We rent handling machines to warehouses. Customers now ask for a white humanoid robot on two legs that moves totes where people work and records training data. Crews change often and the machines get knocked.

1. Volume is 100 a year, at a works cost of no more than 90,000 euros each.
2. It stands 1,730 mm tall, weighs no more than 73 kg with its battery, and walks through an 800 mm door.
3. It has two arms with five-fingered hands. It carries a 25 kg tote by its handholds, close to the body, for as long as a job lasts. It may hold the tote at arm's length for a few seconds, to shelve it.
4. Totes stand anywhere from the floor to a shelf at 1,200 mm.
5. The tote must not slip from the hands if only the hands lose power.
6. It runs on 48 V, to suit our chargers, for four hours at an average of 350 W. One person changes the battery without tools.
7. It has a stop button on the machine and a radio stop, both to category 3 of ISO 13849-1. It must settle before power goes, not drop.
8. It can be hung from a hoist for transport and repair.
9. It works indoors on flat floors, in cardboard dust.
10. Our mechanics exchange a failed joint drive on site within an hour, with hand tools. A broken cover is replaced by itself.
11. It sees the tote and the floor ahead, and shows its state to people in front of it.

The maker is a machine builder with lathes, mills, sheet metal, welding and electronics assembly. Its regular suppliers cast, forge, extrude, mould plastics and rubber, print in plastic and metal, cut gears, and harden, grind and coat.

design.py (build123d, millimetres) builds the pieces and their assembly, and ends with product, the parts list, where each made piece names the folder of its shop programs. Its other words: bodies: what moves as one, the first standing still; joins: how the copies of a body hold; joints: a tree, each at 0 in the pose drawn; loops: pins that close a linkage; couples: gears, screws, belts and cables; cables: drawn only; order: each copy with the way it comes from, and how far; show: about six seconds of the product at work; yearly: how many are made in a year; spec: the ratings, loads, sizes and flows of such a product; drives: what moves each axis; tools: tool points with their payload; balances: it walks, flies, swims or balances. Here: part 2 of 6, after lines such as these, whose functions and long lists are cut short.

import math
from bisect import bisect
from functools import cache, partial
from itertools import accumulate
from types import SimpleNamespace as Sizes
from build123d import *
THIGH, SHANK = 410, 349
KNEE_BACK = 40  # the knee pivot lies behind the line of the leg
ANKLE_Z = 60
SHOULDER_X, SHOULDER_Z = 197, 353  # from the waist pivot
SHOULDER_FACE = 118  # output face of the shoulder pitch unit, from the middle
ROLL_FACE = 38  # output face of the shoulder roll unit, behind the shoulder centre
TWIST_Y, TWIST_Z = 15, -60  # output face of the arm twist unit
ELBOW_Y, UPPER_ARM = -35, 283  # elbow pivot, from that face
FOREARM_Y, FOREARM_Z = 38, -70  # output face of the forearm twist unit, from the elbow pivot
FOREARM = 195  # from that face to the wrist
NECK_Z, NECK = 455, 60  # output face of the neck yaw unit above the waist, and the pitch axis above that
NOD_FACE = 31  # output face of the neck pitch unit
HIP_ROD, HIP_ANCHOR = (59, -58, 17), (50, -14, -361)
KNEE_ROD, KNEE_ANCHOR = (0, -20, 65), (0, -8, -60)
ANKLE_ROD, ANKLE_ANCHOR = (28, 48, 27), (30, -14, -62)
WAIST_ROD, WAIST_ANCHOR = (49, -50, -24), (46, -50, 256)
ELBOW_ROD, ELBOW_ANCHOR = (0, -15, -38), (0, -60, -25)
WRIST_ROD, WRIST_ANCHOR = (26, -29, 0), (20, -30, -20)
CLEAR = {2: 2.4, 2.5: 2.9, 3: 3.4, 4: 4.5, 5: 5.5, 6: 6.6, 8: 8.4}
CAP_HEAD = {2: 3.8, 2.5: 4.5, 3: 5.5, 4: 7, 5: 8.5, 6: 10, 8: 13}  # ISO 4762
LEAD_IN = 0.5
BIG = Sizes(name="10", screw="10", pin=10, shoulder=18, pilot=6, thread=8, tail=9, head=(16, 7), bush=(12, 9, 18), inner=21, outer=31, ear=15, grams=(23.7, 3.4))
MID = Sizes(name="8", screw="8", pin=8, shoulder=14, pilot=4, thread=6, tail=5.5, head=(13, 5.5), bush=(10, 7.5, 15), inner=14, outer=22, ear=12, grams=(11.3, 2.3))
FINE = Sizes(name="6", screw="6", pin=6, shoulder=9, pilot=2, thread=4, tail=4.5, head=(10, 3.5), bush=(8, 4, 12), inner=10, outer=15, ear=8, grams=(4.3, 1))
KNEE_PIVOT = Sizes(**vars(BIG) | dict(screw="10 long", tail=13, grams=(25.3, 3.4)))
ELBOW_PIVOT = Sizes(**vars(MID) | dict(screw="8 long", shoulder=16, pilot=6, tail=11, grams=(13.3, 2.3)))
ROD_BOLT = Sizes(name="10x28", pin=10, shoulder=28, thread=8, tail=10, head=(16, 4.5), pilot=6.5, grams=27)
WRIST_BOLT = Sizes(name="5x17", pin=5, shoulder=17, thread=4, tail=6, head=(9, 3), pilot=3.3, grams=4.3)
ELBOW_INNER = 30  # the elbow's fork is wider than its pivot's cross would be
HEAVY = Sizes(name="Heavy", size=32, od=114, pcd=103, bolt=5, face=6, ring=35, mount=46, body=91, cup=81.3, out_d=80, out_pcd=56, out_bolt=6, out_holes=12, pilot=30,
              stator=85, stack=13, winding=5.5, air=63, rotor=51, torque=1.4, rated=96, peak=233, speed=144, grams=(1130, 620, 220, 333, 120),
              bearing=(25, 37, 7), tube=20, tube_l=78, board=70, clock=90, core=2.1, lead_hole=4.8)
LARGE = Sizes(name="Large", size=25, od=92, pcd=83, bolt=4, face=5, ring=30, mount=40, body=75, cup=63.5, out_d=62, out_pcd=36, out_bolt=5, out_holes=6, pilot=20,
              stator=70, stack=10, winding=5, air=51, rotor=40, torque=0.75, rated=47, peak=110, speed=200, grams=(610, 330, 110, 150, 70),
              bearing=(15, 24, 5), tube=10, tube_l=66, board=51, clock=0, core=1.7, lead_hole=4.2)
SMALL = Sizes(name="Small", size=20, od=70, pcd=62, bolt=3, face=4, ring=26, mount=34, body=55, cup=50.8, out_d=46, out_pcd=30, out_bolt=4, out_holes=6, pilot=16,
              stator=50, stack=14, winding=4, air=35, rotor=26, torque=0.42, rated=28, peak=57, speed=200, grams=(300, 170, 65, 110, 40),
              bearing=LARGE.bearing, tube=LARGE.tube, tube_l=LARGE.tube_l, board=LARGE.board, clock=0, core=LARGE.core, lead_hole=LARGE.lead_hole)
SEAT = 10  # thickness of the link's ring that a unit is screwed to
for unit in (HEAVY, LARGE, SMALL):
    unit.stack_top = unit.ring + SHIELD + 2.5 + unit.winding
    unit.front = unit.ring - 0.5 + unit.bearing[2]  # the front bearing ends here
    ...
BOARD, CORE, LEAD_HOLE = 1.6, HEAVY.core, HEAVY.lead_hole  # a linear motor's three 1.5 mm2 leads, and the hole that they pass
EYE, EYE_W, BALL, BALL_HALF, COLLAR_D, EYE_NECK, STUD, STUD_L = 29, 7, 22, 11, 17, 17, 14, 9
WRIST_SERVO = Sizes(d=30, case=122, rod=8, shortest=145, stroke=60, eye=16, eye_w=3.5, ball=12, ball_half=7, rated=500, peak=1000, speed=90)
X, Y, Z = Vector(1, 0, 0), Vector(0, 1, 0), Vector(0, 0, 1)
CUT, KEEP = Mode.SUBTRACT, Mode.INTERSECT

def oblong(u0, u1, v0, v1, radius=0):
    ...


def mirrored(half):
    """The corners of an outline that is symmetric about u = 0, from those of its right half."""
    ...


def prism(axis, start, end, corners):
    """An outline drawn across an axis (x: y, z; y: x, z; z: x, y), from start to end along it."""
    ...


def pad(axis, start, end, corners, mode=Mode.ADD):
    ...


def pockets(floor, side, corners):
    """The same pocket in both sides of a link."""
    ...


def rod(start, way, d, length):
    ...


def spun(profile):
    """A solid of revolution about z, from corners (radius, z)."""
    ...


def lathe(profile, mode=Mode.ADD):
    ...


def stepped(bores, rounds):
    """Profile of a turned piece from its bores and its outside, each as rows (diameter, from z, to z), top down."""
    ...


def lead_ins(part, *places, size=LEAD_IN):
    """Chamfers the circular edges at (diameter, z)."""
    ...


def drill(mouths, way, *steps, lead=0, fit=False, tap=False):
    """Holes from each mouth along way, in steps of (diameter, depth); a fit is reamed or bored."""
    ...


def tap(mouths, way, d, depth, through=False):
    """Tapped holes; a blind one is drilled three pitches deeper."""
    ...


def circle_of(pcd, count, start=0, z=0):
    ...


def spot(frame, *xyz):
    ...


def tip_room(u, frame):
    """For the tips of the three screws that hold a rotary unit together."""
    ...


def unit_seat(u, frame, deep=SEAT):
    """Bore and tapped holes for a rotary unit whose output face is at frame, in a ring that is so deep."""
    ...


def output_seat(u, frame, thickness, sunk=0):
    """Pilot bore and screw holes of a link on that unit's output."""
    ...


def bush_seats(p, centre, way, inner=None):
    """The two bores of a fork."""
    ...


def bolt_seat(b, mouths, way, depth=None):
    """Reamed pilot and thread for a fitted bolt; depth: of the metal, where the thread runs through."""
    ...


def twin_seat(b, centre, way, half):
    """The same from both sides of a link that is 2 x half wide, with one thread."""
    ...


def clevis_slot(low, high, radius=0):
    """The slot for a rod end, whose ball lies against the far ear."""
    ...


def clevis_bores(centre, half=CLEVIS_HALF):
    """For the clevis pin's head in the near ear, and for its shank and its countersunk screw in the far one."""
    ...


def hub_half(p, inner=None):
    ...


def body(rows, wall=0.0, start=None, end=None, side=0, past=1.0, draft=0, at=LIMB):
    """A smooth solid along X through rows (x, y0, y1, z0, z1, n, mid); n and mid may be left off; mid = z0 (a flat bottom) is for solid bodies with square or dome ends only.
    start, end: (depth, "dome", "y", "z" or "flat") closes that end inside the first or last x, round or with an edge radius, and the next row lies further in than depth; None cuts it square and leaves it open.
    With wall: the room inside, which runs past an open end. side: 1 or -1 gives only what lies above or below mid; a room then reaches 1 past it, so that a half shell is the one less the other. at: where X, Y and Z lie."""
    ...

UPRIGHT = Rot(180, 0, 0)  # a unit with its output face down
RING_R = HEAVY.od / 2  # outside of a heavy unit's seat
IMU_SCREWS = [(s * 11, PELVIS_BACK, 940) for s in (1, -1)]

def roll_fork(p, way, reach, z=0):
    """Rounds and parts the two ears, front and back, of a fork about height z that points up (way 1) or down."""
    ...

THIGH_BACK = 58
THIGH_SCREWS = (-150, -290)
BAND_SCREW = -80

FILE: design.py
LOOM_CLIP = (30, -62)  # y and z of the screw of the clip that holds the leg's cables


def make_thigh_frame():
    p, (hx, hy, hz), (_, ky, kz) = BIG, HIP_ANCHOR, KNEE_ANCHOR
    knee = Vector(0, KNEE_BACK, -THIGH)
    with BuildPart() as frame:
        pad("x", -p.outer, p.outer, [
            (-p.outer, p.ear), (-p.outer, -52, 6), (ky - 14, kz - 14, 8), (30, kz - 14, 8), (30, hz + 13, 10), (hy - 13, hz + 13, 10), (hy - 13, hz - 12, 10),
            (KNEE_BACK - 20, -THIGH - 16, 14), (THIGH_BACK, -THIGH - 16, 15), (THIGH_BACK, -66, 20), (p.outer, -40, 10), (p.outer, p.ear)])
        add([prism("y", -60, 80, [(s * 20, 30), (s * 20, -298, 10), (s * p.outer, -328), (s * 40, -328), (s * 40, 30)]) for s in (1, -1)], mode=CUT)
        roll_fork(p, 1, 34)
        pad("y", -60, 80, oblong(-p.inner, p.inner, -THIGH - 40, -324, 6), CUT)  # the knee's fork
        pad("y", -60, 14, clevis_slot(-100, kz + 16, 5), CUT)  # the knee unit's eye
        for top, bottom in ((-90, -138), (-162, -208), (-214, -258)):
            pockets(3, 30, oblong(34, THIGH_BACK - 4, bottom, top, 6))
        pad("y", 0, 36, oblong(-13, 13, -345, -264, 10.5), CUT)  # the knee unit's nose, at a straight knee
        for s in (1, -1):
            add(rod((s * p.outer, hy, hz), X * s, COLLAR_D + 1, hx - BALL_HALF - p.outer))
            bolt_seat(ROD_BOLT, [(s * (hx - BALL_HALF), hy, hz)], X * -s, hx - BALL_HALF - p.inner)
        clevis_bores(KNEE_ANCHOR)
        bush_seats(p, knee, X)
        tap([(-20, *LOOM_CLIP)], X, 4, 40, through=True)
        drill([(3, 44, -240)], -X, (12, 6))  # cable, from the outer hip unit to the inner
        tap([(0, THIGH_BACK, z) for z in (BAND_SCREW, *THIGH_SCREWS)], -Y, 4, 9)
    return frame.part


SHIN_FRONT = -72
SHIN_SCREWS = (-88, -110)  # under the knee pad


def make_shank_frame():
    p, half, (ax, ay, az), (_, ky, kz) = MID, hub_half(BIG), ANKLE_ANCHOR, KNEE_ROD
    ankle = Vector(0, -KNEE_BACK, -SHANK)
    with BuildPart() as frame:
        pad("x", -p.outer, p.outer, [
            (ky + 8, kz + 17, 12), (ky - 19, kz + 6, 12), (-36, -20, 30), (SHIN_FRONT, -70, 30), (SHIN_FRONT, -255, 40), (ankle.Y - p.ear, ankle.Z + 34, 20), (ankle.Y - p.ear, ankle.Z - p.ear, p.ear),
            (ankle.Y + p.ear, ankle.Z - p.ear, p.ear), (ankle.Y + p.ear, ankle.Z + 60, 20), (-46, -245, 30), (-46, az - 13, 8), (ay + 12, az - 13, 10), (4, -24, 20), (21, -3, 14)])
        side = ax - BALL_HALF
        add([prism("y", -90, 40, [(s * half, 100), (s * half, -28), (s * side, -44, 20), (s * side, -275, 20), (s * p.outer, -295), (s * 40, -295), (s * 40, 100)]) for s in (1, -1)], mode=CUT)
        pad("y", -90, 40, clevis_slot(11, 100, 5), CUT)  # the knee unit's eye
        pad("y", -90, 40, oblong(-p.inner, p.inner, ankle.Z - 30, ankle.Z + 32, 4), CUT)  # the ankle's fork
        for top, bottom in ((-122, -172), (-178, -228)):
            pockets(2.5, 30, oblong(SHIN_FRONT + 4, -50, bottom, top, 5))
        pockets(2.5, 30, [(-8, -28, 5), (-34, -28, 5), (-58, -64, 5), (-30, -64, 5), (-28, -46, 5), (-10, -44, 5)])
        clevis_bores(KNEE_ROD, half)
        twin_seat(KNEE_PIVOT, (0, 0, 0), X, half)
        twin_seat(ROD_BOLT, (0, ay, az), X, side)
        bush_seats(p, ankle, X)
        tap([(0, SHIN_FRONT, z) for z in SHIN_SCREWS], Y, 4, 9)
    return frame.part


SOLE, FOOT_TOP = 5, 26
FOOT_OUTLINE = mirrored([(42, -155, 6), (50, -135, 20), (50, 20, 60), (36, 85, 16)])
FOOT_BOLTS = [(s * x, y) for s in (1, -1) for x, y in ((28, -78), (26, 52))]


def make_foot_bracket():
    p, (x, y, z), low = MID, ANKLE_ROD, FOOT_TOP - ANKLE_Z
    with BuildPart() as bracket:
        pad("x", -42, 42, [(-92, low), (-92, low + 7), (-66, low + 7, 20), (-p.outer, -14, 6), (-p.outer, p.ear), (p.outer, p.ear), (p.outer, -20, 6), (y - 11, -20, 6), (y - 11, z + 11, 11), (y + 11, z + 11, 11), (y + 11, low + 7), (64, low + 7), (64, low)])
        add([prism("y", -100, 70, oblong(s * p.ear, s * 60, low + 7, 60)) for s in (1, -1)], mode=CUT)
        add([prism("y", -p.outer - 1, p.outer + 1, [(s * p.ear, 0), (s * 20, 0), (s * 20, 20), (0, 20), (0, p.ear), (s * p.ear, p.ear, p.ear)]) for s in (1, -1)], mode=CUT)
        pad("x", -60, 60, oblong(-p.inner, p.inner, -22, 30, 4), CUT)
        pad("z", low, 60, mirrored([(36, -92, 8), (42, -40, 30), (34, 64, 8)]), KEEP)
        add(rod((BALL_HALF - x, y, z), X, COLLAR_D + 1, 2 * (x - BALL_HALF)))
        twin_seat(ROD_BOLT, (0, y, z), X, x - BALL_HALF)
        bush_seats(p, (0, 0, 0), Y)
        drill([(0, y + 11, 0)], -Y, (14.5, 22))  # lets the rear pivot screw in
        drill([(bx, by, low) for bx, by in FOOT_BOLTS], Z, (CLEAR[5], 7))
    return bracket.part


def make_foot_plate():
    with BuildPart() as plate:
        pad("z", SOLE, FOOT_TOP, FOOT_OUTLINE)
        for corners in (oblong(-40, 40, -147, -92, 8), oblong(-44, 44, -66, -16, 8), oblong(-44, 44, -10, 38, 8), oblong(-16, 16, 44, 78, 8)):
            pad("z", SOLE, FOOT_TOP - 4, corners, CUT)
        tap([(x, y, FOOT_TOP) for x, y in FOOT_BOLTS], -Z, 5, 12)
    return plate.part


def make_sole():
    with BuildPart() as sole:
        pad("z", 0, SOLE, FOOT_OUTLINE)
    return sole.part


# ================================================================ torso, in the frame of the waist pivot
SPINE_TOP, SPINE_BACK = 290, 32
GIRDER_BOLTS = [(x, y) for x in (14, -14) for y in (14, -14)]
TRAY_BOLTS = (75, 165, 265)
SHELL_SCREWS = [(s * 45, SPINE_TOP + 5) for s in (1, -1)]
GIRDER_Y, GIRDER_CHEEK = 48, 14
BRIDGE = Sizes(x=65, y=140, z=398, high=28, half=113)  # carries the handles
BRIDGE_BOLTS = [BRIDGE.z + s * 7 for s in (1, -1)]
NECK_UNIT = Pos(0, 0, NECK_Z)
SHOULDER_UNIT = Pos(SHOULDER_FACE, 0, SHOULDER_Z) * Rot(0, 90, 0)


def make_spine():
    p, (ax, ay, az) = BIG, WAIST_ANCHOR
    side = ax - BALL_HALF
    with BuildPart() as spine:
        pad("x", -side, side, [(-p.outer, -p.ear), (-p.outer, 48, 8), (-10, 66, 20), (-10, az - 13, 10), (ay - 12, az - 13, 10), (ay - 12, az + 12, 10), (-26, SPINE_TOP), (SPINE_BACK, SPINE_TOP), (SPINE_BACK, 44), (p.outer, 40), (p.outer, -p.ear)])
        add([prism("y", -80, 60, [(s * 18, -30), (s * 18, 205, 20), (s * side, az - 16), (s * 50, az - 16), (s * 50, -30)]) for s in (1, -1)], mode=CUT)
        roll_fork(p, -1, 34)
        for low, high in ((86, 154), (176, 232)):
            pockets(3, 40, oblong(-5, SPINE_BACK - 5, low, high, 6))
        for s in (1, -1):
            bolt_seat(ROD_BOLT, [(s * side, ay, az)], X * -s)
        tap([(x, y, SPINE_TOP) for x, y in GIRDER_BOLTS], -Z, 6, 12)
        tap([(0, SPINE_BACK, z) for z in TRAY_BOLTS], -Y, 6, 12)
        tap([(0, SPINE_BACK, DRAW.z)], -Y, DRAW.thread, 15)
    return spine.part


def make_girder():
    side, top, high = SHOULDER_FACE - HEAVY.mount, NECK_Z - SMALL.mount, BRIDGE.z + BRIDGE.high / 2
    inner = side - GIRDER_CHEEK
    with BuildPart() as girder:
        pad("y", -GIRDER_Y, GIRDER_Y, mirrored([(inner, SPINE_TOP), (inner, high), (inner - 4, high, 10.5), (41, top)]))
        add([prism("y", s * 38, s * 60, oblong(-inner, inner, 350, top)) for s in (1, -1)], mode=CUT)
        cheek = [(GIRDER_Y, SPINE_TOP), (GIRDER_Y, 305), (RING_R, 345), (RING_R, high), (-40, high, 20), (-RING_R, 385, 20), (-RING_R, 345), (-GIRDER_Y, 305), (-GIRDER_Y, SPINE_TOP)]
        add([prism("x", s * inner, s * side, cheek) for s in (1, -1)])
        pad("y", -RING_R, RING_R, mirrored([(inner, SPINE_TOP + 10, 6.5), (inner, 403.5, 6.5), (39, top - SEAT, 12)]), CUT)
        for s in (1, -1):
            unit_seat(HEAVY, sided(SHOULDER_UNIT, s), GIRDER_CHEEK)
        unit_seat(SMALL, NECK_UNIT)
        drill([(x, y, SPINE_TOP) for x, y in GIRDER_BOLTS], Z, (CLEAR[6], 10))
        add([prism("z", SPINE_TOP, SPINE_TOP + 10, oblong(s * 36, s * 51, -30, 28, 6.5)) for s in (1, -1)], mode=CUT)  # cables
        tap([(x, GIRDER_Y, z) for x, z in SHELL_SCREWS], -Y, 4, 9)
        tap([(s * BRIDGE.x, RING_R, z) for s in (1, -1) for z in BRIDGE_BOLTS], -Y, 5, 11)
    return girder.part


def make_bridge():
    """Two arms from the girder, and a bar from handle to handle."""
    b, low = BRIDGE, BRIDGE.z - BRIDGE.high / 2
    with BuildPart() as bridge:
        pad("z", low, low + b.high, mirrored([(b.half, b.y + 9), (b.half, b.y - 9), (b.x + 7, b.y - 9, 10.5), (b.x + 7, RING_R), (b.x - 7, RING_R), (b.x - 7, b.y - 9, 10.5)]))
        pad("y", 0, 200, oblong(-45, 45, low + 5, low + b.high - 5, 6.5), CUT)
        drill([(s * b.x, b.y + 9, z) for s in (1, -1) for z in BRIDGE_BOLTS], -Y, (CAP_HEAD[5] + 1, b.y - 1 - RING_R), (CLEAR[5], b.y + 9 - RING_R))
        for s in (1, -1):
            tap([(s * b.half, b.y, z) for z in BRIDGE_BOLTS], X * -s, 6, 12)
    return bridge.part


TRAY_T, TRAY_W, TRAY_LOW, TRAY_HIGH, TRAY_FOOT, TRAY_SHELF = 3, 90, 19, 288, 140, 172
BATTERY = Sizes(w=116, front=40, back=176, low=25, high=281)
# A thumb screw beside the connector draws the pack's upper pad tight against wall and spine, and its weight leans on the lower pad, so that it cannot rock.
DRAW = Sizes(z=246, thread=6, long=140, knob=(24, 12), well=(44, 16), pad=(32, 20), lower_pad=55)
RAIL = Sizes(w=12, high=9, l=84, x=84, y=90, screws=28, play=1.5)  # two on the tray's foot and two under its shelf; the battery slides on them
LATCH = Sizes(y=70, high=11.5, screws=14, thread=10, pin=5, travel=5, long=17)  # an index plunger under the foot catches it
COMPUTER = Sizes(w=74, deep=84, high=46, x=42, y=114)
COMPUTER_SCREWS = [(s * 28, s * 32) for s in (1, -1)]
PACK_SCREWS = [(s * 70, 163) for s in (1, -1)]
POWER = Sizes(w=64, l=160, x=56, z=136)
POWER_HOLES = [(x, y) for x in (28, -28) for y in (76, -76)] + [(0, -3)]
# The power board's studs, its fused outlets (x, y, amperes) and its other sockets.
POWER_STUDS = {"+48V": (-14, -68), "GND": (14, -68)}
POWER_OUTLETS = {"LEG_L": (22, -46, 30), "LEG_R": (-22, -46, 30), "ARM_L": (24, -25, 15), "ARM_R": (-24, -25, 15), "WAIST": (24, -6, 15), "NECK": (-24, -6, 10)}
POWER_PLUGS = {"brake": (-24, 14), "battery": (24, 14), "12V_L": (25, 60), "12V_R": (-25, 60), "safety": (0, 74), "link": (0, 62), "button": (15, 74)}
CONTACTORS, BRAKE_RESISTOR, BATTERY_PORT, SAFETY = [(-68, 100), (-68, 172)], (-33, 110), (-60, 246), (63, 249)
PORT = (48, 303, 342)  # from the chest to the computers: half width, from and to


def make_tray():
    y0, y1, t = SPINE_BACK, SPINE_BACK + TRAY_T, TRAY_T
    with BuildPart() as tray:
        pad("x", -TRAY_W, TRAY_W, [(TRAY_FOOT, TRAY_LOW), (TRAY_FOOT, TRAY_LOW + t), (y1, TRAY_LOW + t, t), (y1, TRAY_HIGH - t, t), (TRAY_SHELF, TRAY_HIGH - t), (TRAY_SHELF, TRAY_HIGH), (y0, TRAY_HIGH, 2 * t), (y0, TRAY_LOW, 2 * t)])
        for d, places in tray_wall_holes():
            drill([(x, y0, z) for x, z in places], Y, (d, t))
        for d, places in tray_shelf_holes():
            drill([(x, y, TRAY_HIGH) for x, y in places], -Z, (d, t))
        for d, places in tray_foot_holes():
            drill([(x, y, TRAY_LOW) for x, y in places], Z, (d, t))
    return tray.part


# What the tray's wall carries on its front: the piece, where it stands, and how far its two screws lie above and below that.
WALL_UNITS = [*(("Contactor", at, 28) for at in CONTACTORS), ("Brake resistor", BRAKE_RESISTOR, 30), ("Battery socket", BATTERY_PORT, 22), ("Safety controller", SAFETY, 22)]
RAIL_SCREWS = [(s * RAIL.x, RAIL.y + k * RAIL.screws) for s in (1, -1) for k in (1, -1)]
LATCH_SCREWS = [(s * LATCH.screws, LATCH.y) for s in (1, -1)]


def tray_wall_holes():
    return [(CLEAR[6], [(0, z) for z in (*TRAY_BOLTS, DRAW.z)]), (CLEAR[3], [(POWER.x + x, POWER.z + y) for x, y in POWER_HOLES]),
            (CLEAR[4], [(x, z + s * apart) for _, (x, z), apart in WALL_UNITS for s in (1, -1)]), (26, [BATTERY_PORT])]


def tray_shelf_holes():
    return [(CLEAR[4], [*((s * COMPUTER.x + x, COMPUTER.y + y) for s in (1, -1) for x, y in COMPUTER_SCREWS), *RAIL_SCREWS]), (CLEAR[3], PACK_SCREWS)]


def tray_foot_holes():
    return [(CLEAR[4], RAIL_SCREWS + LATCH_SCREWS), (LATCH.thread + 1, [(0, LATCH.y)])]


def make_rail():
    """Its ends are pointed and sloped, to lead the battery on."""
    half, end = RAIL.w / 2, RAIL.l / 2
    with BuildPart() as rail:
        pad("z", 0, RAIL.high, mirrored([(half - 2, -end), (half, 6 - end), (half, end - 6), (half - 2, end)]))
        pad("x", -half, half, mirrored([(end, 0), (end, RAIL.high - 2), (end - 6, RAIL.high)]), KEEP)
        tap([(0, s * RAIL.screws, RAIL.high) for s in (1, -1)], -Z, 4, RAIL.high, through=True)
    return rail.part


def make_latch_block():
    with BuildPart() as block:
        pad("z", -LATCH.high, 0, oblong(-LATCH.screws - 6, LATCH.screws + 6, -9, 9, 4))
        tap([(0, 0, 0)], -Z, LATCH.thread, LATCH.high, through=True)
        tap([(x, 0, 0) for x, y in LATCH_SCREWS], -Z, 4, LATCH.high, through=True)
    return block.part


def make_plunger_body():
    with BuildPart() as plunger:
        with BuildSketch():
            RegularPolygon(6.5, 6, major_radius=False)
        extrude(amount=6)
        add(rod((0, 0, 0), -Z, LATCH.thread, LATCH.long))
        lead_ins(plunger, (LATCH.thread, -LATCH.long))
        drill([(0, 0, 6)], -Z, (LATCH.pin + 0.06, 6 + LATCH.long))
    return plunger.part


def make_plunger_pin():
    r, tip = LATCH.pin / 2, -LATCH.long - LATCH.travel
    with BuildPart() as plunger:
        lathe([(0, 26.3), (10.5, 26.3, 5), (10.5, 18, 2), (6.5, 13, 6), (6.5, 6.3), (r, 6.3), (r, tip + 0.4), (r - 0.4, tip), (0, tip)])
    return plunger.part


def make_battery():
    b, half, (w, high) = BATTERY, RAIL.w / 2 + 0.2, DRAW.pad
    with BuildPart() as pack:
        pad("z", b.low, b.high, oblong(-b.w, b.w, b.front, b.back, 14))
        fillet(pack.edges().group_by(Axis.Z)[0], 5)
        for span in ((0, TRAY_LOW + TRAY_T + RAIL.high), (TRAY_HIGH - TRAY_T - RAIL.high - RAIL.play, TRAY_HIGH)):
            add([prism("y", b.front, TRAY_FOOT, oblong(s * RAIL.x - half, s * RAIL.x + half, *span)) for s in (1, -1)], mode=CUT)
        drill([(0, LATCH.y, b.low)], Z, (LATCH.pin + 1, 6), lead=LEAD_IN)
        drill([(BATTERY_PORT[0], b.front, BATTERY_PORT[1])], Y, (25.7, 16), lead=1)  # its half of the connector, through which it is also charged
        pad("y", b.back - 16, b.back, oblong(-50, 50, b.high - 110, b.high - 82, 10), CUT)  # grip
        add([prism("y", SPINE_BACK + TRAY_T, b.front, oblong(-w / 2, w / 2, z - high / 2, z + high / 2, 4)) for z in (DRAW.z, DRAW.lower_pad)])
        drill([(0, b.back, DRAW.z)], -Y, DRAW.well, (CLEAR[DRAW.thread], b.back))
    return pack.part


def make_thumb_screw():
    (d, high), r = DRAW.knob, DRAW.thread / 2
    with BuildPart() as screw:
        lathe([(0, high), (d / 2, high, 1), (d / 2, high / 2), (d / 4, high / 2), (d / 4, 0), (r, 0), (r, 1 - DRAW.long), (r - 1, -DRAW.long), (0, -DRAW.long)])
    return screw.part


def make_battery_socket():
    """Its nose goes back through the tray's wall; its studs face the chest."""
    with BuildPart() as socket:
        pad("z", 0, 7, oblong(-16, 16, -28, 28, 8))
        lathe([(0, 16), (14, 16), (14, 0), (12.7, 0), (12.7, -20), (10.5, -23), (0, -23)])
        add([rod((s * 7, 0, 16), Z, 6, 6) for s in (1, -1)])
        drill([(0, s * 22, 0) for s in (1, -1)], Z, (4, 7))
    return socket.part


def make_wall_module(w, l, high, apart):
    """A bought module on a base with two threads, so far from its middle."""
    with BuildPart() as module:
        pad("z", 0, 7, oblong(-w / 2, w / 2, -apart - 5, apart + 5, 3))
        pad("z", 7, high, oblong(-w / 2, w / 2, -l / 2, l / 2, 3))
        drill([(0, s * apart, 0) for s in (1, -1)], Z, (4, 7))
    return module.part


PANEL_PUSH_BUTTON_BARREL = 12  # barrel thread, major diameter
PANEL_PUSH_BUTTON_HEAD = 14  # head diameter
PANEL_PUSH_BUTTON_HEAD_H = 1.5  # head height
PANEL_PUSH_BUTTON_BUTTON = 9  # button diameter
PANEL_PUSH_BUTTON_RAISE = 0.3  # how far the button stands above the head
PANEL_PUSH_BUTTON_TRAVEL = 1.5  # button travel
PANEL_PUSH_BUTTON_THREAD_L = 12  # threaded length behind the panel's front
PANEL_PUSH_BUTTON_DEPTH = 18  # depth behind the panel's front, without the tabs
PANEL_PUSH_BUTTON_TABS = [[-2.5, 0], [2.5, 0]]  # tabs' places, x and y
PANEL_PUSH_BUTTON_TAB_L = 5  # tab length
PANEL_PUSH_BUTTON_NUT = 14  # nut across flats
PANEL_PUSH_BUTTON_PANEL = 2  # panel thickness for which the nut is drawn
PANEL_PUSH_BUTTON_RING = []  # diameter of the light ring, on lit sizes


def make_panel_push_button_body():
    with BuildPart() as body:
        with Locations((0, 0, PANEL_PUSH_BUTTON_HEAD_H / 2)):
            Cylinder(PANEL_PUSH_BUTTON_HEAD / 2, PANEL_PUSH_BUTTON_HEAD_H)
        chamfer(body.edges().sort_by(Axis.Z)[-1], 0.8)
        with Locations((0, 0, -PANEL_PUSH_BUTTON_THREAD_L / 2)):
            Cylinder(PANEL_PUSH_BUTTON_BARREL / 2, PANEL_PUSH_BUTTON_THREAD_L)
        with Locations((0, 0, -PANEL_PUSH_BUTTON_DEPTH / 2)):
            Cylinder(PANEL_PUSH_BUTTON_BARREL / 2 - 1, PANEL_PUSH_BUTTON_DEPTH)  # plastic switch block
        with Locations(*[(x, y, -PANEL_PUSH_BUTTON_DEPTH - PANEL_PUSH_BUTTON_TAB_L / 2) for x, y in PANEL_PUSH_BUTTON_TABS]):
            Box(0.5, 2.2 if PANEL_PUSH_BUTTON_BARREL < 14 else 2.8, PANEL_PUSH_BUTTON_TAB_L)
        with Locations(*[Location((x, y, -PANEL_PUSH_BUTTON_DEPTH - PANEL_PUSH_BUTTON_TAB_L + 2), (0, 90, 0)) for x, y in PANEL_PUSH_BUTTON_TABS]):
            Cylinder(0.6, 1, mode=Mode.SUBTRACT)
        for ring in PANEL_PUSH_BUTTON_RING:  # light ring round the button
            with Locations((0, 0, PANEL_PUSH_BUTTON_HEAD_H)):
                Cylinder(ring / 2, 0.5, mode=Mode.SUBTRACT)
        with Locations((0, 0, PANEL_PUSH_BUTTON_HEAD_H - 2.6 - PANEL_PUSH_BUTTON_TRAVEL)):
            Cylinder(PANEL_PUSH_BUTTON_BUTTON / 2 + 0.1, 9, align=(Align.CENTER, Align.CENTER, Align.MIN), mode=Mode.SUBTRACT)
    return body.part


def make_panel_push_button_button():
    with BuildPart() as button:
        with Locations((0, 0, PANEL_PUSH_BUTTON_HEAD_H - 2.5)):
            Cylinder(PANEL_PUSH_BUTTON_BUTTON / 2, 2.5 + PANEL_PUSH_BUTTON_RAISE, align=(Align.CENTER, Align.CENTER, Align.MIN))
        fillet(button.edges().sort_by(Axis.Z)[-1], 0.25)
    return button.part


def make_panel_push_button_nut():
    with BuildPart() as nut:
        with BuildSketch(Plane.XY.offset(-PANEL_PUSH_BUTTON_PANEL)):
            RegularPolygon(PANEL_PUSH_BUTTON_NUT / 2, 6, major_radius=False)
            Circle(PANEL_PUSH_BUTTON_BARREL / 2 + 0.04, mode=Mode.SUBTRACT)
        extrude(amount=-3)
    return nut.part


def make_computer():
    c = COMPUTER
    with BuildPart() as module:
        pad("z", 0, c.high, oblong(-c.w / 2, c.w / 2, -c.deep / 2, c.deep / 2, 4))
        add([prism("y", -c.deep, c.deep, oblong(x - 1.5, x + 1.5, 26, c.high)) for x in (-30, -17.5, -12.5, -7.5, -2.5, 2.5, 7.5, 12.5, 17.5, 30)], mode=CUT)
        drill([(x, y, 0) for x, y in COMPUTER_SCREWS], Z, (4, 8))
        drill([(x, y, c.high) for x, y in FAN_SCREWS], -Z, (4, 10))
    return module.part


FAN_SCREWS = [(s * 25, s * 25) for s in (1, -1)]


def make_fan_frame():
    with BuildPart() as frame:
        pad("z", 0, 15, oblong(-30, 30, -30, 30, 4))
        lathe(stepped([(0, 15, 2), (24, 2, 0)], [(57, 15, 0)]), CUT)
        add([prism("z", 0, 2, oblong(-29, 29, -1.5, 1.5)), prism("z", 0, 2, oblong(-1.5, 1.5, -29, 29)), rod((0, 0, 2), Z, 4, 8)])
        drill([(x, y, 0) for x in (25, -25) for y in (25, -25)], Z, (CLEAR[4], 15))
    return frame.part


def make_fan_rotor():
    with BuildPart() as rotor:
        lathe(stepped([(0, 14, 10.1), (4.1, 10.1, 2.1)], [(24, 14, 2.1)]))
        with Locations((0, 0, 8.5)), PolarLocations(19, 7):
            Box(16, 11, 1, rotation=(40, 0, 0))
    return rotor.part


def make_power_board():
    with BuildPart() as board:
        pad("z", 0, BOARD, oblong(-POWER.w / 2, POWER.w / 2, -POWER.l / 2, POWER.l / 2))
        drill([(x, y, 0) for x, y in POWER_HOLES], Z, (3.2, BOARD))
    return board.part


def make_standoff():
    with BuildPart() as post:
        with BuildSketch():
            RegularPolygon(2.75, 6, major_radius=False)
            Circle(1.5, mode=CUT)
        extrude(amount=STANDOFF)
    return post.part


STANDOFF = 10


def make_contactor():
    with BuildPart() as contactor:
        pad("z", 0, 7, oblong(-20, 20, -34, 34, 6))
        add([rod((0, 0, 7), Z, 40, 26), *(rod((s * 10, 0, 33), Z, 6, 6) for s in (1, -1))])
        drill([(0, s * 28, 0) for s in (1, -1)], Z, (4, 7))
    return contactor.part


def make_block(w, l, high, radius, threads=(), way=Z):
    """A bought module, standing on z = 0; threads: the mouths of its M3 threads, which run along way."""
    with BuildPart() as block:
        pad("z", 0, high, oblong(-w / 2, w / 2, -l / 2, l / 2, radius))
        if threads:
            drill(threads, way, (3, 6))
    return block.part


def make_imu():
    with BuildPart() as imu:
        pad("z", 0, 3, oblong(-15, 15, -9, 9, 2))
        pad("z", 3, 10, oblong(-7.5, 7.5, -9, 9))
        drill([(x, 0, 0) for x, y, z in IMU_SCREWS], Z, (CLEAR[3], 3))
    return imu.part


EMERGENCY_STOP_D = 16  # threaded body in the hole
EMERGENCY_STOP_COLLAR = 20  # collar diameter
EMERGENCY_STOP_COLLAR_H = 5  # collar height
EMERGENCY_STOP_HEAD = 30  # mushroom head diameter
EMERGENCY_STOP_HEAD_H = 14  # head height
EMERGENCY_STOP_RISE = 27  # head's top above the panel, without a key
EMERGENCY_STOP_TRAVEL = 4  # travel to the latch
EMERGENCY_STOP_KEY_D = 0  # lock barrel in the head, 0 for twist release
EMERGENCY_STOP_PANEL = 2  # panel thickness that it is drawn for
EMERGENCY_STOP_MAX_PANEL = 3.5  # thickest panel
EMERGENCY_STOP_NUT = 20  # fixing ring diameter
EMERGENCY_STOP_NUT_H = 4  # fixing ring height
EMERGENCY_STOP_DEEP = 28  # depth behind the panel's front, without solder tabs
EMERGENCY_STOP_BLOCK_W = 8.8  # width of one contact block
EMERGENCY_STOP_BLOCK_L = 17.8  # length of the contact blocks
EMERGENCY_STOP_BLOCKS = 2  # contact blocks side by side
EMERGENCY_STOP_SCREW = 0  # head of a terminal screw, turned from behind (0: solder tabs)
EMERGENCY_STOP_TERM_W = 2.8  # solder tab's width (0: screw terminals)
EMERGENCY_STOP_TERM_T = 0.5  # solder tab's thickness
EMERGENCY_STOP_TERM_L = 6  # solder tab's length


def make_emergency_stop_body():
    with BuildPart() as body:
        Cylinder(EMERGENCY_STOP_COLLAR / 2, EMERGENCY_STOP_COLLAR_H, align=(Align.CENTER, Align.CENTER, Align.MIN))
        fillet(body.edges().group_by(Axis.Z)[-1], 1.2)
        Cylinder(EMERGENCY_STOP_D / 2, EMERGENCY_STOP_MAX_PANEL + EMERGENCY_STOP_NUT_H + 2, rotation=(180, 0, 0), align=(Align.CENTER, Align.CENTER, Align.MIN))
        with Locations((0, 0, EMERGENCY_STOP_COLLAR_H)):
            Cylinder(0.41 * EMERGENCY_STOP_D + 0.15, 2 * EMERGENCY_STOP_TRAVEL + 2, mode=Mode.SUBTRACT)  # the head's stem slides here
    return body.part

def make_emergency_stop_head():
    with BuildPart() as head:
        with Locations((0, 0, EMERGENCY_STOP_RISE - EMERGENCY_STOP_HEAD_H / 2)):
            Cylinder(EMERGENCY_STOP_HEAD / 2, EMERGENCY_STOP_HEAD_H)
        fillet(head.edges().group_by(Axis.Z)[-1], 0.5 * EMERGENCY_STOP_HEAD_H)
        fillet(head.edges().group_by(Axis.Z)[0], 1.5)
        with Locations((0, 0, EMERGENCY_STOP_COLLAR_H - 0.8)):
            Cylinder(0.41 * EMERGENCY_STOP_D, EMERGENCY_STOP_RISE - EMERGENCY_STOP_COLLAR_H - 2, align=(Align.CENTER, Align.CENTER, Align.MIN))
        if EMERGENCY_STOP_KEY_D:
            with Locations((0, 0, EMERGENCY_STOP_RISE - 1)):
                Cylinder(EMERGENCY_STOP_KEY_D / 2, 5, align=(Align.CENTER, Align.CENTER, Align.MIN))
            with Locations((0, 0, EMERGENCY_STOP_RISE + 4)):
                Box(2, 0.55 * EMERGENCY_STOP_KEY_D, 6, mode=Mode.SUBTRACT)  # keyway
        else:
            with BuildSketch(Plane.XY.offset(EMERGENCY_STOP_RISE)):  # arrows that show the way to turn
                for a in (0, 120, 240):
                    SlotArc(CenterArc((0, 0), 0.19 * EMERGENCY_STOP_HEAD, a, 60), 0.035 * EMERGENCY_STOP_HEAD)
                    with Locations(Location((0.19 * EMERGENCY_STOP_HEAD * math.cos(math.radians(a)), 0.19 * EMERGENCY_STOP_HEAD * math.sin(math.radians(a)), 0), (0, 0, a + 30))):
                        RegularPolygon(0.07 * EMERGENCY_STOP_HEAD, 3)
            extrude(amount=-0.7, mode=Mode.SUBTRACT)
    return head.part


def make_emergency_stop_nut():
    with BuildPart() as nut:
        with Locations((0, 0, -EMERGENCY_STOP_PANEL - EMERGENCY_STOP_NUT_H / 2)):
            Cylinder(EMERGENCY_STOP_NUT / 2, EMERGENCY_STOP_NUT_H)
            with PolarLocations(EMERGENCY_STOP_NUT / 2, 12):
                Cylinder(0.05 * EMERGENCY_STOP_NUT, EMERGENCY_STOP_NUT_H, mode=Mode.SUBTRACT)
            Cylinder(EMERGENCY_STOP_D / 2, EMERGENCY_STOP_NUT_H, mode=Mode.SUBTRACT)
    return nut.part


def make_emergency_stop_contacts():
    top = -EMERGENCY_STOP_MAX_PANEL - EMERGENCY_STOP_NUT_H - 2
    with BuildPart() as contacts:
        with Locations((0, 0, top - 3)):
            Box(EMERGENCY_STOP_COLLAR, EMERGENCY_STOP_COLLAR, 6)  # coupling on the body's end
        fillet(contacts.edges().filter_by(Axis.Z), 2)
        with Locations((0, 0, (top - 6 - EMERGENCY_STOP_DEEP) / 2)):
            with GridLocations(EMERGENCY_STOP_BLOCK_W, 0, EMERGENCY_STOP_BLOCKS, 1):
                Box(EMERGENCY_STOP_BLOCK_W - 0.3, EMERGENCY_STOP_BLOCK_L, EMERGENCY_STOP_DEEP + top - 6)
        if EMERGENCY_STOP_SCREW:
            with GridLocations(EMERGENCY_STOP_BLOCK_W, EMERGENCY_STOP_BLOCK_L, EMERGENCY_STOP_BLOCKS, 2):
                with Locations((0, 0, 8 - EMERGENCY_STOP_DEEP)):
                    Box(4.5, 12, 4.5, mode=Mode.SUBTRACT)  # the wire goes in at the block's end
            with GridLocations(EMERGENCY_STOP_BLOCK_W, EMERGENCY_STOP_BLOCK_L - 10, EMERGENCY_STOP_BLOCKS, 2):
                with Locations((0, 0, -EMERGENCY_STOP_DEEP)):
                    Cylinder(EMERGENCY_STOP_SCREW / 2 + 0.5, 6, mode=Mode.SUBTRACT)
                with Locations((0, 0, 2.2 - EMERGENCY_STOP_DEEP)):
                    Cylinder(EMERGENCY_STOP_SCREW / 2, 2.4)  # terminal screw, sunk
                with Locations((0, 0, 1 - EMERGENCY_STOP_DEEP)):
                    Box(EMERGENCY_STOP_SCREW, 1, 1.6, mode=Mode.SUBTRACT)
        else:
            with Locations((0, 0, -EMERGENCY_STOP_DEEP - EMERGENCY_STOP_TERM_L / 2)):
                with GridLocations(EMERGENCY_STOP_BLOCK_W, EMERGENCY_STOP_BLOCK_L - 1.6 * EMERGENCY_STOP_TERM_W, EMERGENCY_STOP_BLOCKS, 2):
                    Box(EMERGENCY_STOP_TERM_W, EMERGENCY_STOP_TERM_T, EMERGENCY_STOP_TERM_L)
    return contacts.part


# ================================================================ neck and head frames
NOD_UNIT = Pos(NOD_FACE, 0, 0) * Rot(0, 90, 0)  # in the head's frame
SLEEVE_R, SLEEVE_LOW, SLEEVE_TOP = 46, -28, 21  # from the neck yaw unit's output face
SLEEVE_SCREWS = ((NOD_FACE + 8, 13), (-24, 4))
SLEEVE_SLOT, SLEEVE_HOLES = (14, 24, 15), [(s * 38, 14) for s in (1, -1)] + [(20, -21)]  # on its front: a slot (x from, to, z) and three small holes
SKULL_SCREWS, SKULL_POST = (30, 95), 48
HEAD_PLATE = NOD_FACE - SMALL.mount - SEAT / 2


def make_neck_bracket():
    with BuildPart() as bracket:
        pad("y", -21, 21, [(-24, 0), (NOD_FACE + 8, 0, 3), (NOD_FACE + 8, NECK + 21), (NOD_FACE, NECK + 21), (NOD_FACE, 8, 5), (-24, 8)])
        pad("x", -30, 50, mirrored([(19, 0), (19, NECK - 20), (21, NECK - 14), (21, NECK + 21, 20)]), KEEP)
        output_seat(SMALL, Pos(), 8)
        output_seat(SMALL, Pos(0, 0, NECK) * NOD_UNIT, 8)
        tap([(SLEEVE_SCREWS[0][0], 0, SLEEVE_SCREWS[0][1])], -X, 3, 8, through=True)
        tap([(SLEEVE_SCREWS[1][0], s * 12, SLEEVE_SCREWS[1][1]) for s in (1, -1)], X, 3, 6)
    return bracket.part


def make_head_frame():
    with BuildPart() as frame:
        with BuildSketch(Plane.YZ.offset(HEAD_PLATE - SEAT / 2)):
            with BuildLine():
                CenterArc((0, 0), 36, 0, 360)
                Polyline((SKULL_POST, SKULL_SCREWS[0] - 8), (SKULL_POST, SKULL_SCREWS[1] + 8), (22, SKULL_SCREWS[1] + 8))
            make_hull()
        extrude(amount=SEAT)
        pad("x", -30, 0, [(-14, 40, 5), (33, 36, 5), (30, 98, 5)], CUT)
        unit_seat(SMALL, NOD_UNIT)
        tap([(HEAD_PLATE, SKULL_POST, z) for z in SKULL_SCREWS], -Y, 4, 8)
    return frame.part


# ================================================================ arm frames
REACH = SHOULDER_X - SHOULDER_FACE
ROLL_UNIT = Pos(0, ROLL_FACE, 0) * Rot(-90, 0, 0)  # in the shoulder's frame
TWIST_UNIT = Pos(0, TWIST_Y, TWIST_Z)
LINK_Y = ROLL_FACE - LARGE.mount - SEAT / 2  # middle of the shoulder link's ring
LINK_HALF, CAP_SCREW_Z = 48, -40
EAR, YOKE_FRONT = 9, -36
LINK_TAB, LINK_RIB = 8, Sizes(inner=25, outer=38, top=-29)  # the tab that carries the arm, and its two ribs


def make_shoulder_yoke():
    """On the shoulder pitch unit's output; z points outward, y to the back."""
    with BuildPart() as fork:
        pad("x", -26, 26, [(YOKE_FRONT, 0), (ROLL_FACE + EAR, 0, 10), (ROLL_FACE + EAR, REACH + 26), (ROLL_FACE, REACH + 26), (ROLL_FACE, 10, 4.2), (YOKE_FRONT, 10)])
        pad("y", -40, 60, mirrored([(26, 0), (26, REACH + 26, 26)]), KEEP)
        pad("z", 0, 120, mirrored([(26, YOKE_FRONT, 20), (26, 60)]), KEEP)
        output_seat(HEAVY, Pos(), 10, 3)
        output_seat(LARGE, Pos(0, 0, REACH) * Rot(0, -90, 0) * ROLL_UNIT, EAR, 2)
        tap([(s * 15, ROLL_FACE + EAR, 22) for s in (1, -1)], -Y, 4, EAR, through=True)
    return fork.part


def make_shoulder_link():
    """The ribs reach up beside the roll unit and carry the arm's bending moment into the ring."""
    r, face, end = LINK_RIB, LINK_Y + SEAT / 2, TWIST_Y + 22
    with BuildPart() as link:
        pad("x", -r.outer, r.outer, [(face, TWIST_Z), (face, r.top), (face + 6, r.top, 10), (end, TWIST_Z + LINK_TAB), (end, TWIST_Z)])
        add(rod((0, face, 0), Y, LARGE.od + 2, end), mode=CUT)
        pad("y", face, end, oblong(-r.inner, r.inner, TWIST_Z + LINK_TAB, 0, 4.2), CUT)
        pad("z", TWIST_Z, 0, mirrored([(r.outer, face), (r.outer, end, 20)]), KEEP)
        pad("y", LINK_Y - SEAT / 2, face, mirrored([(r.outer, TWIST_Z), (LINK_HALF, -50), (LINK_HALF, LINK_HALF, LINK_HALF)]))
        unit_seat(LARGE, ROLL_UNIT)
        output_seat(SMALL, TWIST_UNIT, LINK_TAB)
        drill([(s * 20, LINK_Y - SEAT / 2, -47.5) for s in (1, -1)], Y, (8, SEAT))  # cable
        for s in (1, -1):
            tap([(s * LINK_HALF, LINK_Y, CAP_SCREW_Z)], X * -s, 4, 9)
    return link.part


ARM_SIDE, ARM_BACK = ELBOW_INNER + MID.outer - MID.inner, 30
ARM_SCREWS = (-110, -200)
ARM_SIDE_SCREWS = [(-24, -39), (-17, -182)]
ARM_CLIP = (11, -200)  # x and z of the screw of the cable's clip


def make_upper_arm_frame():
    p, top, (_, ay, az) = MID, -SMALL.mount, ELBOW_ANCHOR
    with BuildPart() as frame:
        pad("x", -ARM_SIDE, ARM_SIDE, [
            (ay - 12, az + 12, 11), (ay - 12, top - SEAT, 8), (-30, top - SEAT, 10), (-22, -90, 40), (-22, -190, 60), (ELBOW_Y - 14, -UPPER_ARM + 4, 30), (ELBOW_Y - 12, -UPPER_ARM - p.ear, 10),
            (ELBOW_Y + 12, -UPPER_ARM - p.ear, 10), (ARM_BACK, -222, 20), (ARM_BACK, top - 30, 20), (ARM_SIDE, top - SEAT), (ARM_SIDE, top), (ay + 18, top, 7), (ay + 12, az + 12, 11)])
        add([prism("z", top - 30, 0, [(s * 20, -80), (s * 20, -42, 10), (s * ARM_SIDE, -30), (s * 60, -30), (s * 60, -80)]) for s in (1, -1)], mode=CUT)
        pad("y", -80, ARM_BACK - 8, oblong(-ELBOW_INNER, ELBOW_INNER, -320, top - SEAT, 7), CUT)
        pad("y", -80, 60, oblong(-ELBOW_INNER, ELBOW_INNER, -100, top - SEAT, 7), CUT)
        pad("y", -80, 60, oblong(-ELBOW_INNER, ELBOW_INNER, -320, -210, 7), CUT)
        pad("y", -80, 60, oblong(-22, 22, -190, -120, 8), CUT)
        pad("z", -60, 0, clevis_slot(-90, ay + 19, 7), CUT)
        for corners in (oblong(-12, 13, -130, -70, 8), oblong(-12, 13, -200, -140, 8), [(-14, -210, 7), (14, -210, 7), (-26, -262, 7)]):
            pad("x", -50, 50, corners, CUT)
        drill([(0, 0, top)], -Z, (SMALL.body + 0.1, 66), lead=LEAD_IN)
        tap(circle_of(SMALL.pcd, 6, 30, top), -Z, 3, 13, through=True)
        tip_room(SMALL, Location())
        clevis_bores(ELBOW_ANCHOR)
        bush_seats(p, (0, ELBOW_Y, -UPPER_ARM), X, ELBOW_INNER)
        tap([(x, ARM_BACK, z) for x, z in (*middle(ARM_SCREWS), ARM_CLIP)], -Y, 4, 8, through=True)
        for s in (1, -1):
            tap([(s * ARM_SIDE, *ARM_SIDE_SCREWS[0])], X * -s, 3, 6)
            tap([(s * ARM_SIDE, *ARM_SIDE_SCREWS[1])], X * -s, 3, ARM_SIDE - ELBOW_INNER, through=True)
    return frame.part


FOREARM_UNIT = Pos(0, FOREARM_Y, FOREARM_Z) * UPRIGHT  # in the elbow's frame
ELBOW_BACK, ELBOW_SCREW_Z = FOREARM_Y + 40, FOREARM_Z + SMALL.mount + SEAT / 2


def make_elbow_link():
    half, low, (_, ry, rz) = hub_half(MID, ELBOW_INNER), FOREARM_Z + SMALL.mount, ELBOW_ROD
    with BuildPart() as link:
        pad("x", -half, half, [(10, 10, 10), (-10, 10, 9), (ry - 14, rz - 12, 10), (1, rz - 12, 4), (1, low), (10, low)])
        add([prism("y", -40, 1, [(s * half, -14), (s * 20, -20, 6), (s * 20, -50), (s * 40, -50), (s * 40, -14)]) for s in (1, -1)], mode=CUT)
        pad("z", low, low + SEAT, mirrored([(half, 1), (36, 18, 20), (36, ELBOW_BACK - 18, 20), (21, ELBOW_BACK, 6)]))
        pad("y", -40, 1, clevis_slot(-60, 20), CUT)
        pad("y", -40, 20, clevis_slot(low + SEAT, 20), CUT)
        unit_seat(SMALL, FOREARM_UNIT)
        clevis_bores(ELBOW_ROD)
        for s in (1, -1):
            bolt_seat(ELBOW_PIVOT, [(s * half, 0, 0)], X * -s, half - BALL_HALF)
        tap([(s * 14, ELBOW_BACK, ELBOW_SCREW_Z) for s in (1, -1)], -Y, 4, 8)
    return link.part


FOREARM_BACK = 34
FOREARM_SCREWS = (-30, -120)
WRIST_LUG = 9


def make_forearm_frame():
    p, (ax, ay, az) = FINE, WRIST_ANCHOR
    face = ay + WRIST_SERVO.ball_half
    with BuildPart() as frame:
        pad("x", -25, 25, [(face, 0), (face, az - 6), (face + WRIST_LUG, az - 6), (face + WRIST_LUG, -8, 4), (21, -8, 4), (18, -140, 20), (-p.outer, 34 - FOREARM, 10), (-p.outer, -FOREARM - p.ear),
                           (p.outer, -FOREARM - p.ear), (p.outer, 30 - FOREARM, 10), (FOREARM_BACK, -140, 20), (FOREARM_BACK, 0)])
        add([prism("y", 0, 60, [(s * 13, -8), (s * 13, -100), (s * 40, -100), (s * 40, -8)]) for s in (1, -1)], mode=CUT)
        add([prism("y", -30, 60, [(s * 13, -100), (s * 13, -140, 30), (s * p.ear, -165), (s * p.ear, -220), (s * 30, -220), (s * 30, -100)]) for s in (1, -1)], mode=CUT)
        pad("y", -30, 0, oblong(-15.5, 15.5, -40, -8, 4.2), CUT)
        roll_fork(p, -1, 22, -FOREARM)
        pad("y", 0, 60, oblong(-7, 7, -108, -42, 6), CUT)
        output_seat(SMALL, UPRIGHT, 8)
        bolt_seat(WRIST_BOLT, [(s * ax, face, az) for s in (1, -1)], Y, WRIST_LUG)
        tap([(0, FOREARM_BACK, z) for z in FOREARM_SCREWS], -Y, 4, 9)
    return frame.part


CUFF = -26  # the hand's flange, below the wrist
FLANGE_SCREWS = [(x, y) for x in (5, -5) for y in (13, -13)]


def make_wrist_fork():
    p, (rx, ry, rz), top = FINE, WRIST_ROD, CUFF + 5
    face = ry + WRIST_SERVO.ball_half
    with BuildPart() as fork:
        pad("z", CUFF, top, mirrored([(rx + 5, face), (rx + 5, -10, 10), (12, 22, 8)]))
        pad("x", -p.outer, p.outer, mirrored([(p.ear, top), (p.ear, p.ear, p.ear)]))
        pad("y", -20, 20, oblong(-p.inner, p.inner, top, 20), CUT)
        add([prism("y", face, face + WRIST_LUG, [(s * rx - 5, CUFF), (s * rx + 5, CUFF), (s * rx + 5, 5, 5), (s * rx - 5, 5, 5)]) for s in (1, -1)])
        bolt_seat(WRIST_BOLT, [(s * rx, face, rz) for s in (1, -1)], Y, WRIST_LUG)
        bush_seats(p, (0, 0, 0), X)
        drill([(x, y, CUFF) for x, y in FLANGE_SCREWS], Z, (CLEAR[3], 5))
        drill([(0, 0, CUFF)], Z, (10, 5))
    return fork.part


# ================================================================ hand, in the frame of the wrist; the left palm faces -x, its thumb -y
HAND_CLOCK = 26  # the hand's turn on its flange
KNUCKLE_Z, PHALANX, FINGERTIP = -152, 42, 40
FINGER_Y = [(k - 1.5) * 19.5 for k in range(4)]
FINGER_W, ROOT_W, SLOT_W, TONGUE_W = 8, 6, 1.8, 4.5  # half widths
ROOT_L, KNUCKLE_D = 16, 10.4  # a finger is narrow so far from its knuckle, which leaves the palm stout webs; its hub
PIN_GLUE, PIN_PLAY, PIN_DRILL = 0.05, 0.15, 0.05  # play of a pin that is glued or runs; sintered holes come out small, so a drill this much larger again opens them
PRINT_PLAY = 0.3  # of the seats that stay as sintered
TIP_LEAD_HOLE = 2
CRANK = 5  # the crank pin lies this far above and behind its pivot, the link's anchor as far above and before it
CURL, CURL_MAX = 6, 85
# The servo's motor lies beside its screw, which locks itself: a finger hooked under 31 N asks 240 to 330 N of it, and holds that without current.
SERVO = Sizes(w=12, deep=18, l=46, x=6, clear=15, rated=350, peak=500, speed=10)  # inside of the hand
HAND_BACK = SERVO.x + SERVO.w / 2
SERVO_FLOOR = HAND_BACK - SERVO.deep
THUMB_AT, THUMB_TILT, THUMB_TURN, METACARPAL = (-27, -24, -58), 22, 55, 84
THUMB_MOTOR, THUMB_CUP, THUMB_SQUARE = 14, 14, 6  # the thumb's base turns on so much of its motor's case, and the shaft's square only drives it
CAMERA = Sizes(w=42, high=23, at=(-46, 9, -52))
BACK_SCREWS, CONTROLLER_Z = [(s * 19.5, -84) for s in (1, -1)], -81.2
PALM_ROWS = [(-163, -13, 15, -41, 41, 5), (-140, -15, 16, -42, 42, 5), (-100, -17, 17, -41, 41, 4), (-72, -19, 18, -33, 33, 3), (-54, -25, 25, -27, 27, 2), (-44, -25, 25, -26, 26, 2), (CUFF, -20, 20, -21, 21, 2)]


@cache
def palm_form():
    return body(PALM_ROWS)


def servo_seat(z):
    """The room of a finger servo whose pivot lies at z, and of its rod and the fingertip's lead."""
    half = (SERVO.w + PRINT_PLAY) / 2
    return [prism("z", z + SERVO.clear - PRINT_PLAY, z + SERVO.clear + SERVO.l, oblong(SERVO_FLOOR, 30, -half, half)),
            prism("z", z - 12, z + SERVO.clear, oblong(SERVO_FLOOR, 30, -SLOT_W, SLOT_W))]


def make_left_palm():
    tx, ty, tz = THUMB_AT
    cx, cy, cz = CAMERA.at
    with BuildPart() as palm:
        add(palm_form())
        pad("y", -50, 50, [(HAND_BACK, -74), (HAND_BACK, KNUCKLE_Z - 10, 9), (-10, KNUCKLE_Z - 10, 9), (-10, KNUCKLE_Z + 2), (-20, KNUCKLE_Z + 14), (-20, -170), (30, -170), (30, -74)], CUT)
        pad("z", tz + THUMB_CUP, tz + 30, [(tx - 9.5, ty - 9.5, 9), (tx + 12, ty - 9.5, 9), (-6, -10), (tx - 9.5, ty + 12, 9)])
        pad("y", cy - 14, cy + 14, [(-15, -38), (cx + 6, -38), (cx + 6, cz - 16), (cx, cz - 16), (cx, -32), (-15, -32)])
        for y in FINGER_Y:
            pad("y", y - ROOT_W - PRINT_PLAY, y + ROOT_W + PRINT_PLAY, oblong(-30, 30, -170, KNUCKLE_Z + 11), CUT)
            add([Pos(0, y, 0) * room for room in servo_seat(KNUCKLE_Z)], mode=CUT)
        pad("x", -8, 30, oblong(-14, 14, CONTROLLER_Z - 7.2, CONTROLLER_Z + 7.2), CUT)  # the wall below it takes the servos' thrust
        pad("x", 2, 30, oblong(-33, 33, -91.5, -88), CUT)  # the servos' leads
        drill([(0, 0, CUFF)], -Z, (10, 52))
        drill([(-8, -10, -83)], -X, (4, 20))
        drill([(tx, ty, tz + 20)], -Vector(tx, ty, 0), (5, math.hypot(tx, ty)))
        drill([(0, -50, KNUCKLE_Z)], Y, (3 + PIN_GLUE, 100))
        drill([(-CRANK, -50, KNUCKLE_Z + CRANK)], Y, (2 + PIN_GLUE, 100))
        add(rod((-CRANK, -ROOT_W, KNUCKLE_Z + CRANK), Y, 2.1 + PRINT_PLAY, 2 * ROOT_W), mode=CUT)  # so thin a drill doesn't reach the middle web
        drill([(tx, ty, tz)], Z, (19.6, THUMB_CUP), (THUMB_MOTOR + PRINT_PLAY, 30))
        drill([spot(Rot(0, 0, -HAND_CLOCK), x, y, CUFF) for x, y in FLANGE_SCREWS], -Z, (4, 8))
        drill([(HAND_BACK, y, z) for y, z in BACK_SCREWS], -X, (2.3, 10))
        drill([(cx, cy + s * 10, cz - 10) for s in (1, -1)], X, (2.3, 6))
    return palm.part


def make_left_hand_back():
    with BuildPart() as cover:
        add(palm_form())
        pad("y", -50, 50, oblong(HAND_BACK, 30, KNUCKLE_Z + 11, -74.3), KEEP)
        drill([(30, y, z) for y, z in BACK_SCREWS], -X, (6, 30 - HAND_BACK - 2), (3.2, 30))
    return cover.part


def other_hand(left):
    with BuildPart() as piece:
        add(mirror(left, Plane.YZ, mode=Mode.PRIVATE))
    return piece.part


def fingertip_tongue(z):
    """Shapes the lower end of a phalanx, at z, to go between the fingertip's ears."""
    add([prism("y", s * TONGUE_W, s * 12, oblong(-20, 20, z - 12, z + 11)) for s in (1, -1)], mode=CUT)
    pad("y", -12, 12, oblong(3.2, 20, z - 12, z + 8), CUT)
    drill([(0, -12, z)], Y, (3 + PIN_GLUE, 24))


def make_phalanx():
    with BuildPart() as phalanx:
        pad("y", -FINGER_W, FINGER_W, [(9, 9, 6), (-3.2, 9), (-3.2, -8), (-9, -14), (-8, -PHALANX - 7, 7), (8, -PHALANX - 7, 7)])
        pad("z", -60, 12, oblong(-9, 9, -FINGER_W, FINGER_W, 3), KEEP)
        add([prism("y", s * ROOT_W, s * 12, oblong(-12, 12, -ROOT_L, 12)) for s in (1, -1)], mode=CUT)
        add(rod((0, -ROOT_W, 0), Y, KNUCKLE_D, 2 * ROOT_W))
        pad("y", -SLOT_W, SLOT_W, [(12, 12), (-12, 12), (-12, -22), (-4.5, -22), (-4.5, -36), (-12, -36), (-12, -60), (12, -60), (12, -27), (5.5, -27), (5.5, -11), (12, -11)], CUT)
        fingertip_tongue(-PHALANX)
        drill([(0, -12, 0)], Y, (3 + PIN_PLAY, 24))
        drill([(CRANK, -12, CRANK)], Y, (2 + PIN_GLUE, 24))
    return phalanx.part


def make_distal():
    with BuildPart() as distal:
        pad("y", -FINGER_W, FINGER_W, [(8.5, 8.5, 5), (-7, 8.5, 7), (-7, -22), (7, -22)])
        pad("y", -TONGUE_W - 0.25, TONGUE_W + 0.25, oblong(-12, 12, -10.5, 12), CUT)
        add(rod((0, 0, -22), -Z, 6, 8))
        drill([(0, 0, -30)], Z, (TIP_LEAD_HOLE, 20))
        drill([(0, -12, 0)], Y, (3 + PIN_PLAY, 24))
        drill([(CRANK, -12, CRANK)], Y, (2 + PIN_GLUE, 24))
    return distal.part


def make_fingertip():
    with BuildPart() as tip:
        pad("y", -7.5, 7.5, [(7, -22), (-7, -22), (-5, -FINGERTIP, 4), (4, -FINGERTIP, 4)])
        fillet(tip.edges().filter_by_position(Axis.Z, -50, -23).filter_by(lambda e: abs(e.center().Y) > 7), 3)
        drill([(0, 0, -22)], -Z, (6.1, 8.2))
    return tip.part


LINK_L, LINK_T, LINK_EYE = math.hypot(2 * CRANK, PHALANX), 3, 2.1


def make_finger_link():
    with BuildPart() as link:
        pad("z", 0, LINK_T, oblong(-2.05, LINK_L + 2.05, -2.05, 2.05, 2.05))
        drill([(0, 0, 0), (LINK_L, 0, 0)], Z, (LINK_EYE, LINK_T))
    return link.part


def thumb_square(play=0):
    half = (THUMB_SQUARE + play) / 2
    return oblong(-half, half, -half, half, 0.8)


def make_metacarpal():
    with BuildPart() as bone:
        pad("y", -8.5, 8.5, [(9, -6, 3), (-9, -6, 3), (-9, -METACARPAL + 14), (-7, -METACARPAL - 7, 6), (8, -METACARPAL - 7, 6), (HAND_BACK, -METACARPAL + 12), (HAND_BACK, -10)])
        add(Rot(0, THUMB_TILT, 0) * spun([(0, THUMB_CUP - 0.5), (9.5, THUMB_CUP - 0.5), (9.5, -11, 3), (0, -11)]))
        add(servo_seat(-METACARPAL), mode=CUT)
        fingertip_tongue(-METACARPAL)
        add([Rot(0, THUMB_TILT, 0) * room for room in (rod((0, 0, -0.3), Z, THUMB_MOTOR + PRINT_PLAY, THUMB_CUP), prism("z", -7, 0, thumb_square(PRINT_PLAY)))], mode=CUT)
    return bone.part


def make_finger_servo_case():
    with BuildPart() as case:
        pad("z", SERVO.clear, SERVO.clear + SERVO.l, oblong(SERVO_FLOOR, HAND_BACK, -SERVO.w / 2, SERVO.w / 2))
        drill([(SERVO.x, 0, SERVO.clear)], Z, (3.05, 20))
    return case.part


def make_finger_servo_rod():
    """Its slotted head, at z = 0, takes the crank pin."""
    with BuildPart() as ram:
        pad("y", -1.55, 1.55, oblong(2.6, 9.6, -2.4, 2.4, 1))
        add(rod((SERVO.x, 0, 2), Z, 3, 26))
        pad("y", -2, 2, oblong(3.7, 8.4, -1.05, 1.05, 1), CUT)
    return ram.part


def make_thumb_servo_shaft():
    with BuildPart() as shaft:
        pad("z", -6.9, 0, thumb_square())
        add(rod((0, 0, 0), Z, 8, 8))
    return shaft.part


def make_thumb_servo_case():
    with BuildPart() as case:
        lathe(stepped([(0, 30, 8.05), (8.05, 8.05, 0)], [(THUMB_MOTOR, 30, 0)]))
    return case.part


def make_pin(d, length):
    with BuildPart() as pin:
        lathe([(0, length), (0.4 * d, length), (d / 2, length - 0.1 * d), (d / 2, 0.1 * d), (0.4 * d, 0), (0, 0)])
    return pin.part


def make_wrist_camera():
    with BuildPart() as camera:
        add(make_block(CAMERA.w, CAMERA.w + 10, CAMERA.high, 4))
        drill([(s * 10, 10, 0) for s in (1, -1)], Z, (3.2, 4), (6, CAMERA.high))
        drill([(s * 9, CAMERA.w / 2 + 5, CAMERA.high / 2) for s in (1, -1)], -Y, (9, 1.5))
    return camera.part


# ================================================================ covers
WALL = 2.5
SEAM_GRIP = 3  # plastic under the head of a screw
GATE_RELIEF = 0.7  # depth of the pocket that takes a gate's scar
ROOT = 1.3  # fillet of a post on a moulded wall
FRONT, REAR = -1, 1


def form(rows, seam, gates=(), **ends):
    """A cover's outer body from rows (z, half width, front, back, fullness), split at y = seam. gates: (x, z) on the rim of the front and of the rear half, where it is moulded."""
    return Sizes(rows=[(z, -half, half, front, back, n, seam) for z, half, front, back, n in rows], seam=seam, gates=dict(zip((FRONT, REAR), gates)), ends=ends)


def skin(f, side, wall=0):
    """That half of the body, or of the room inside its wall; it reaches 1 past the seam."""
    return body([(*row[:6], f.seam - side) for row in f.rows], wall, side=side, draft=1, **f.ends)
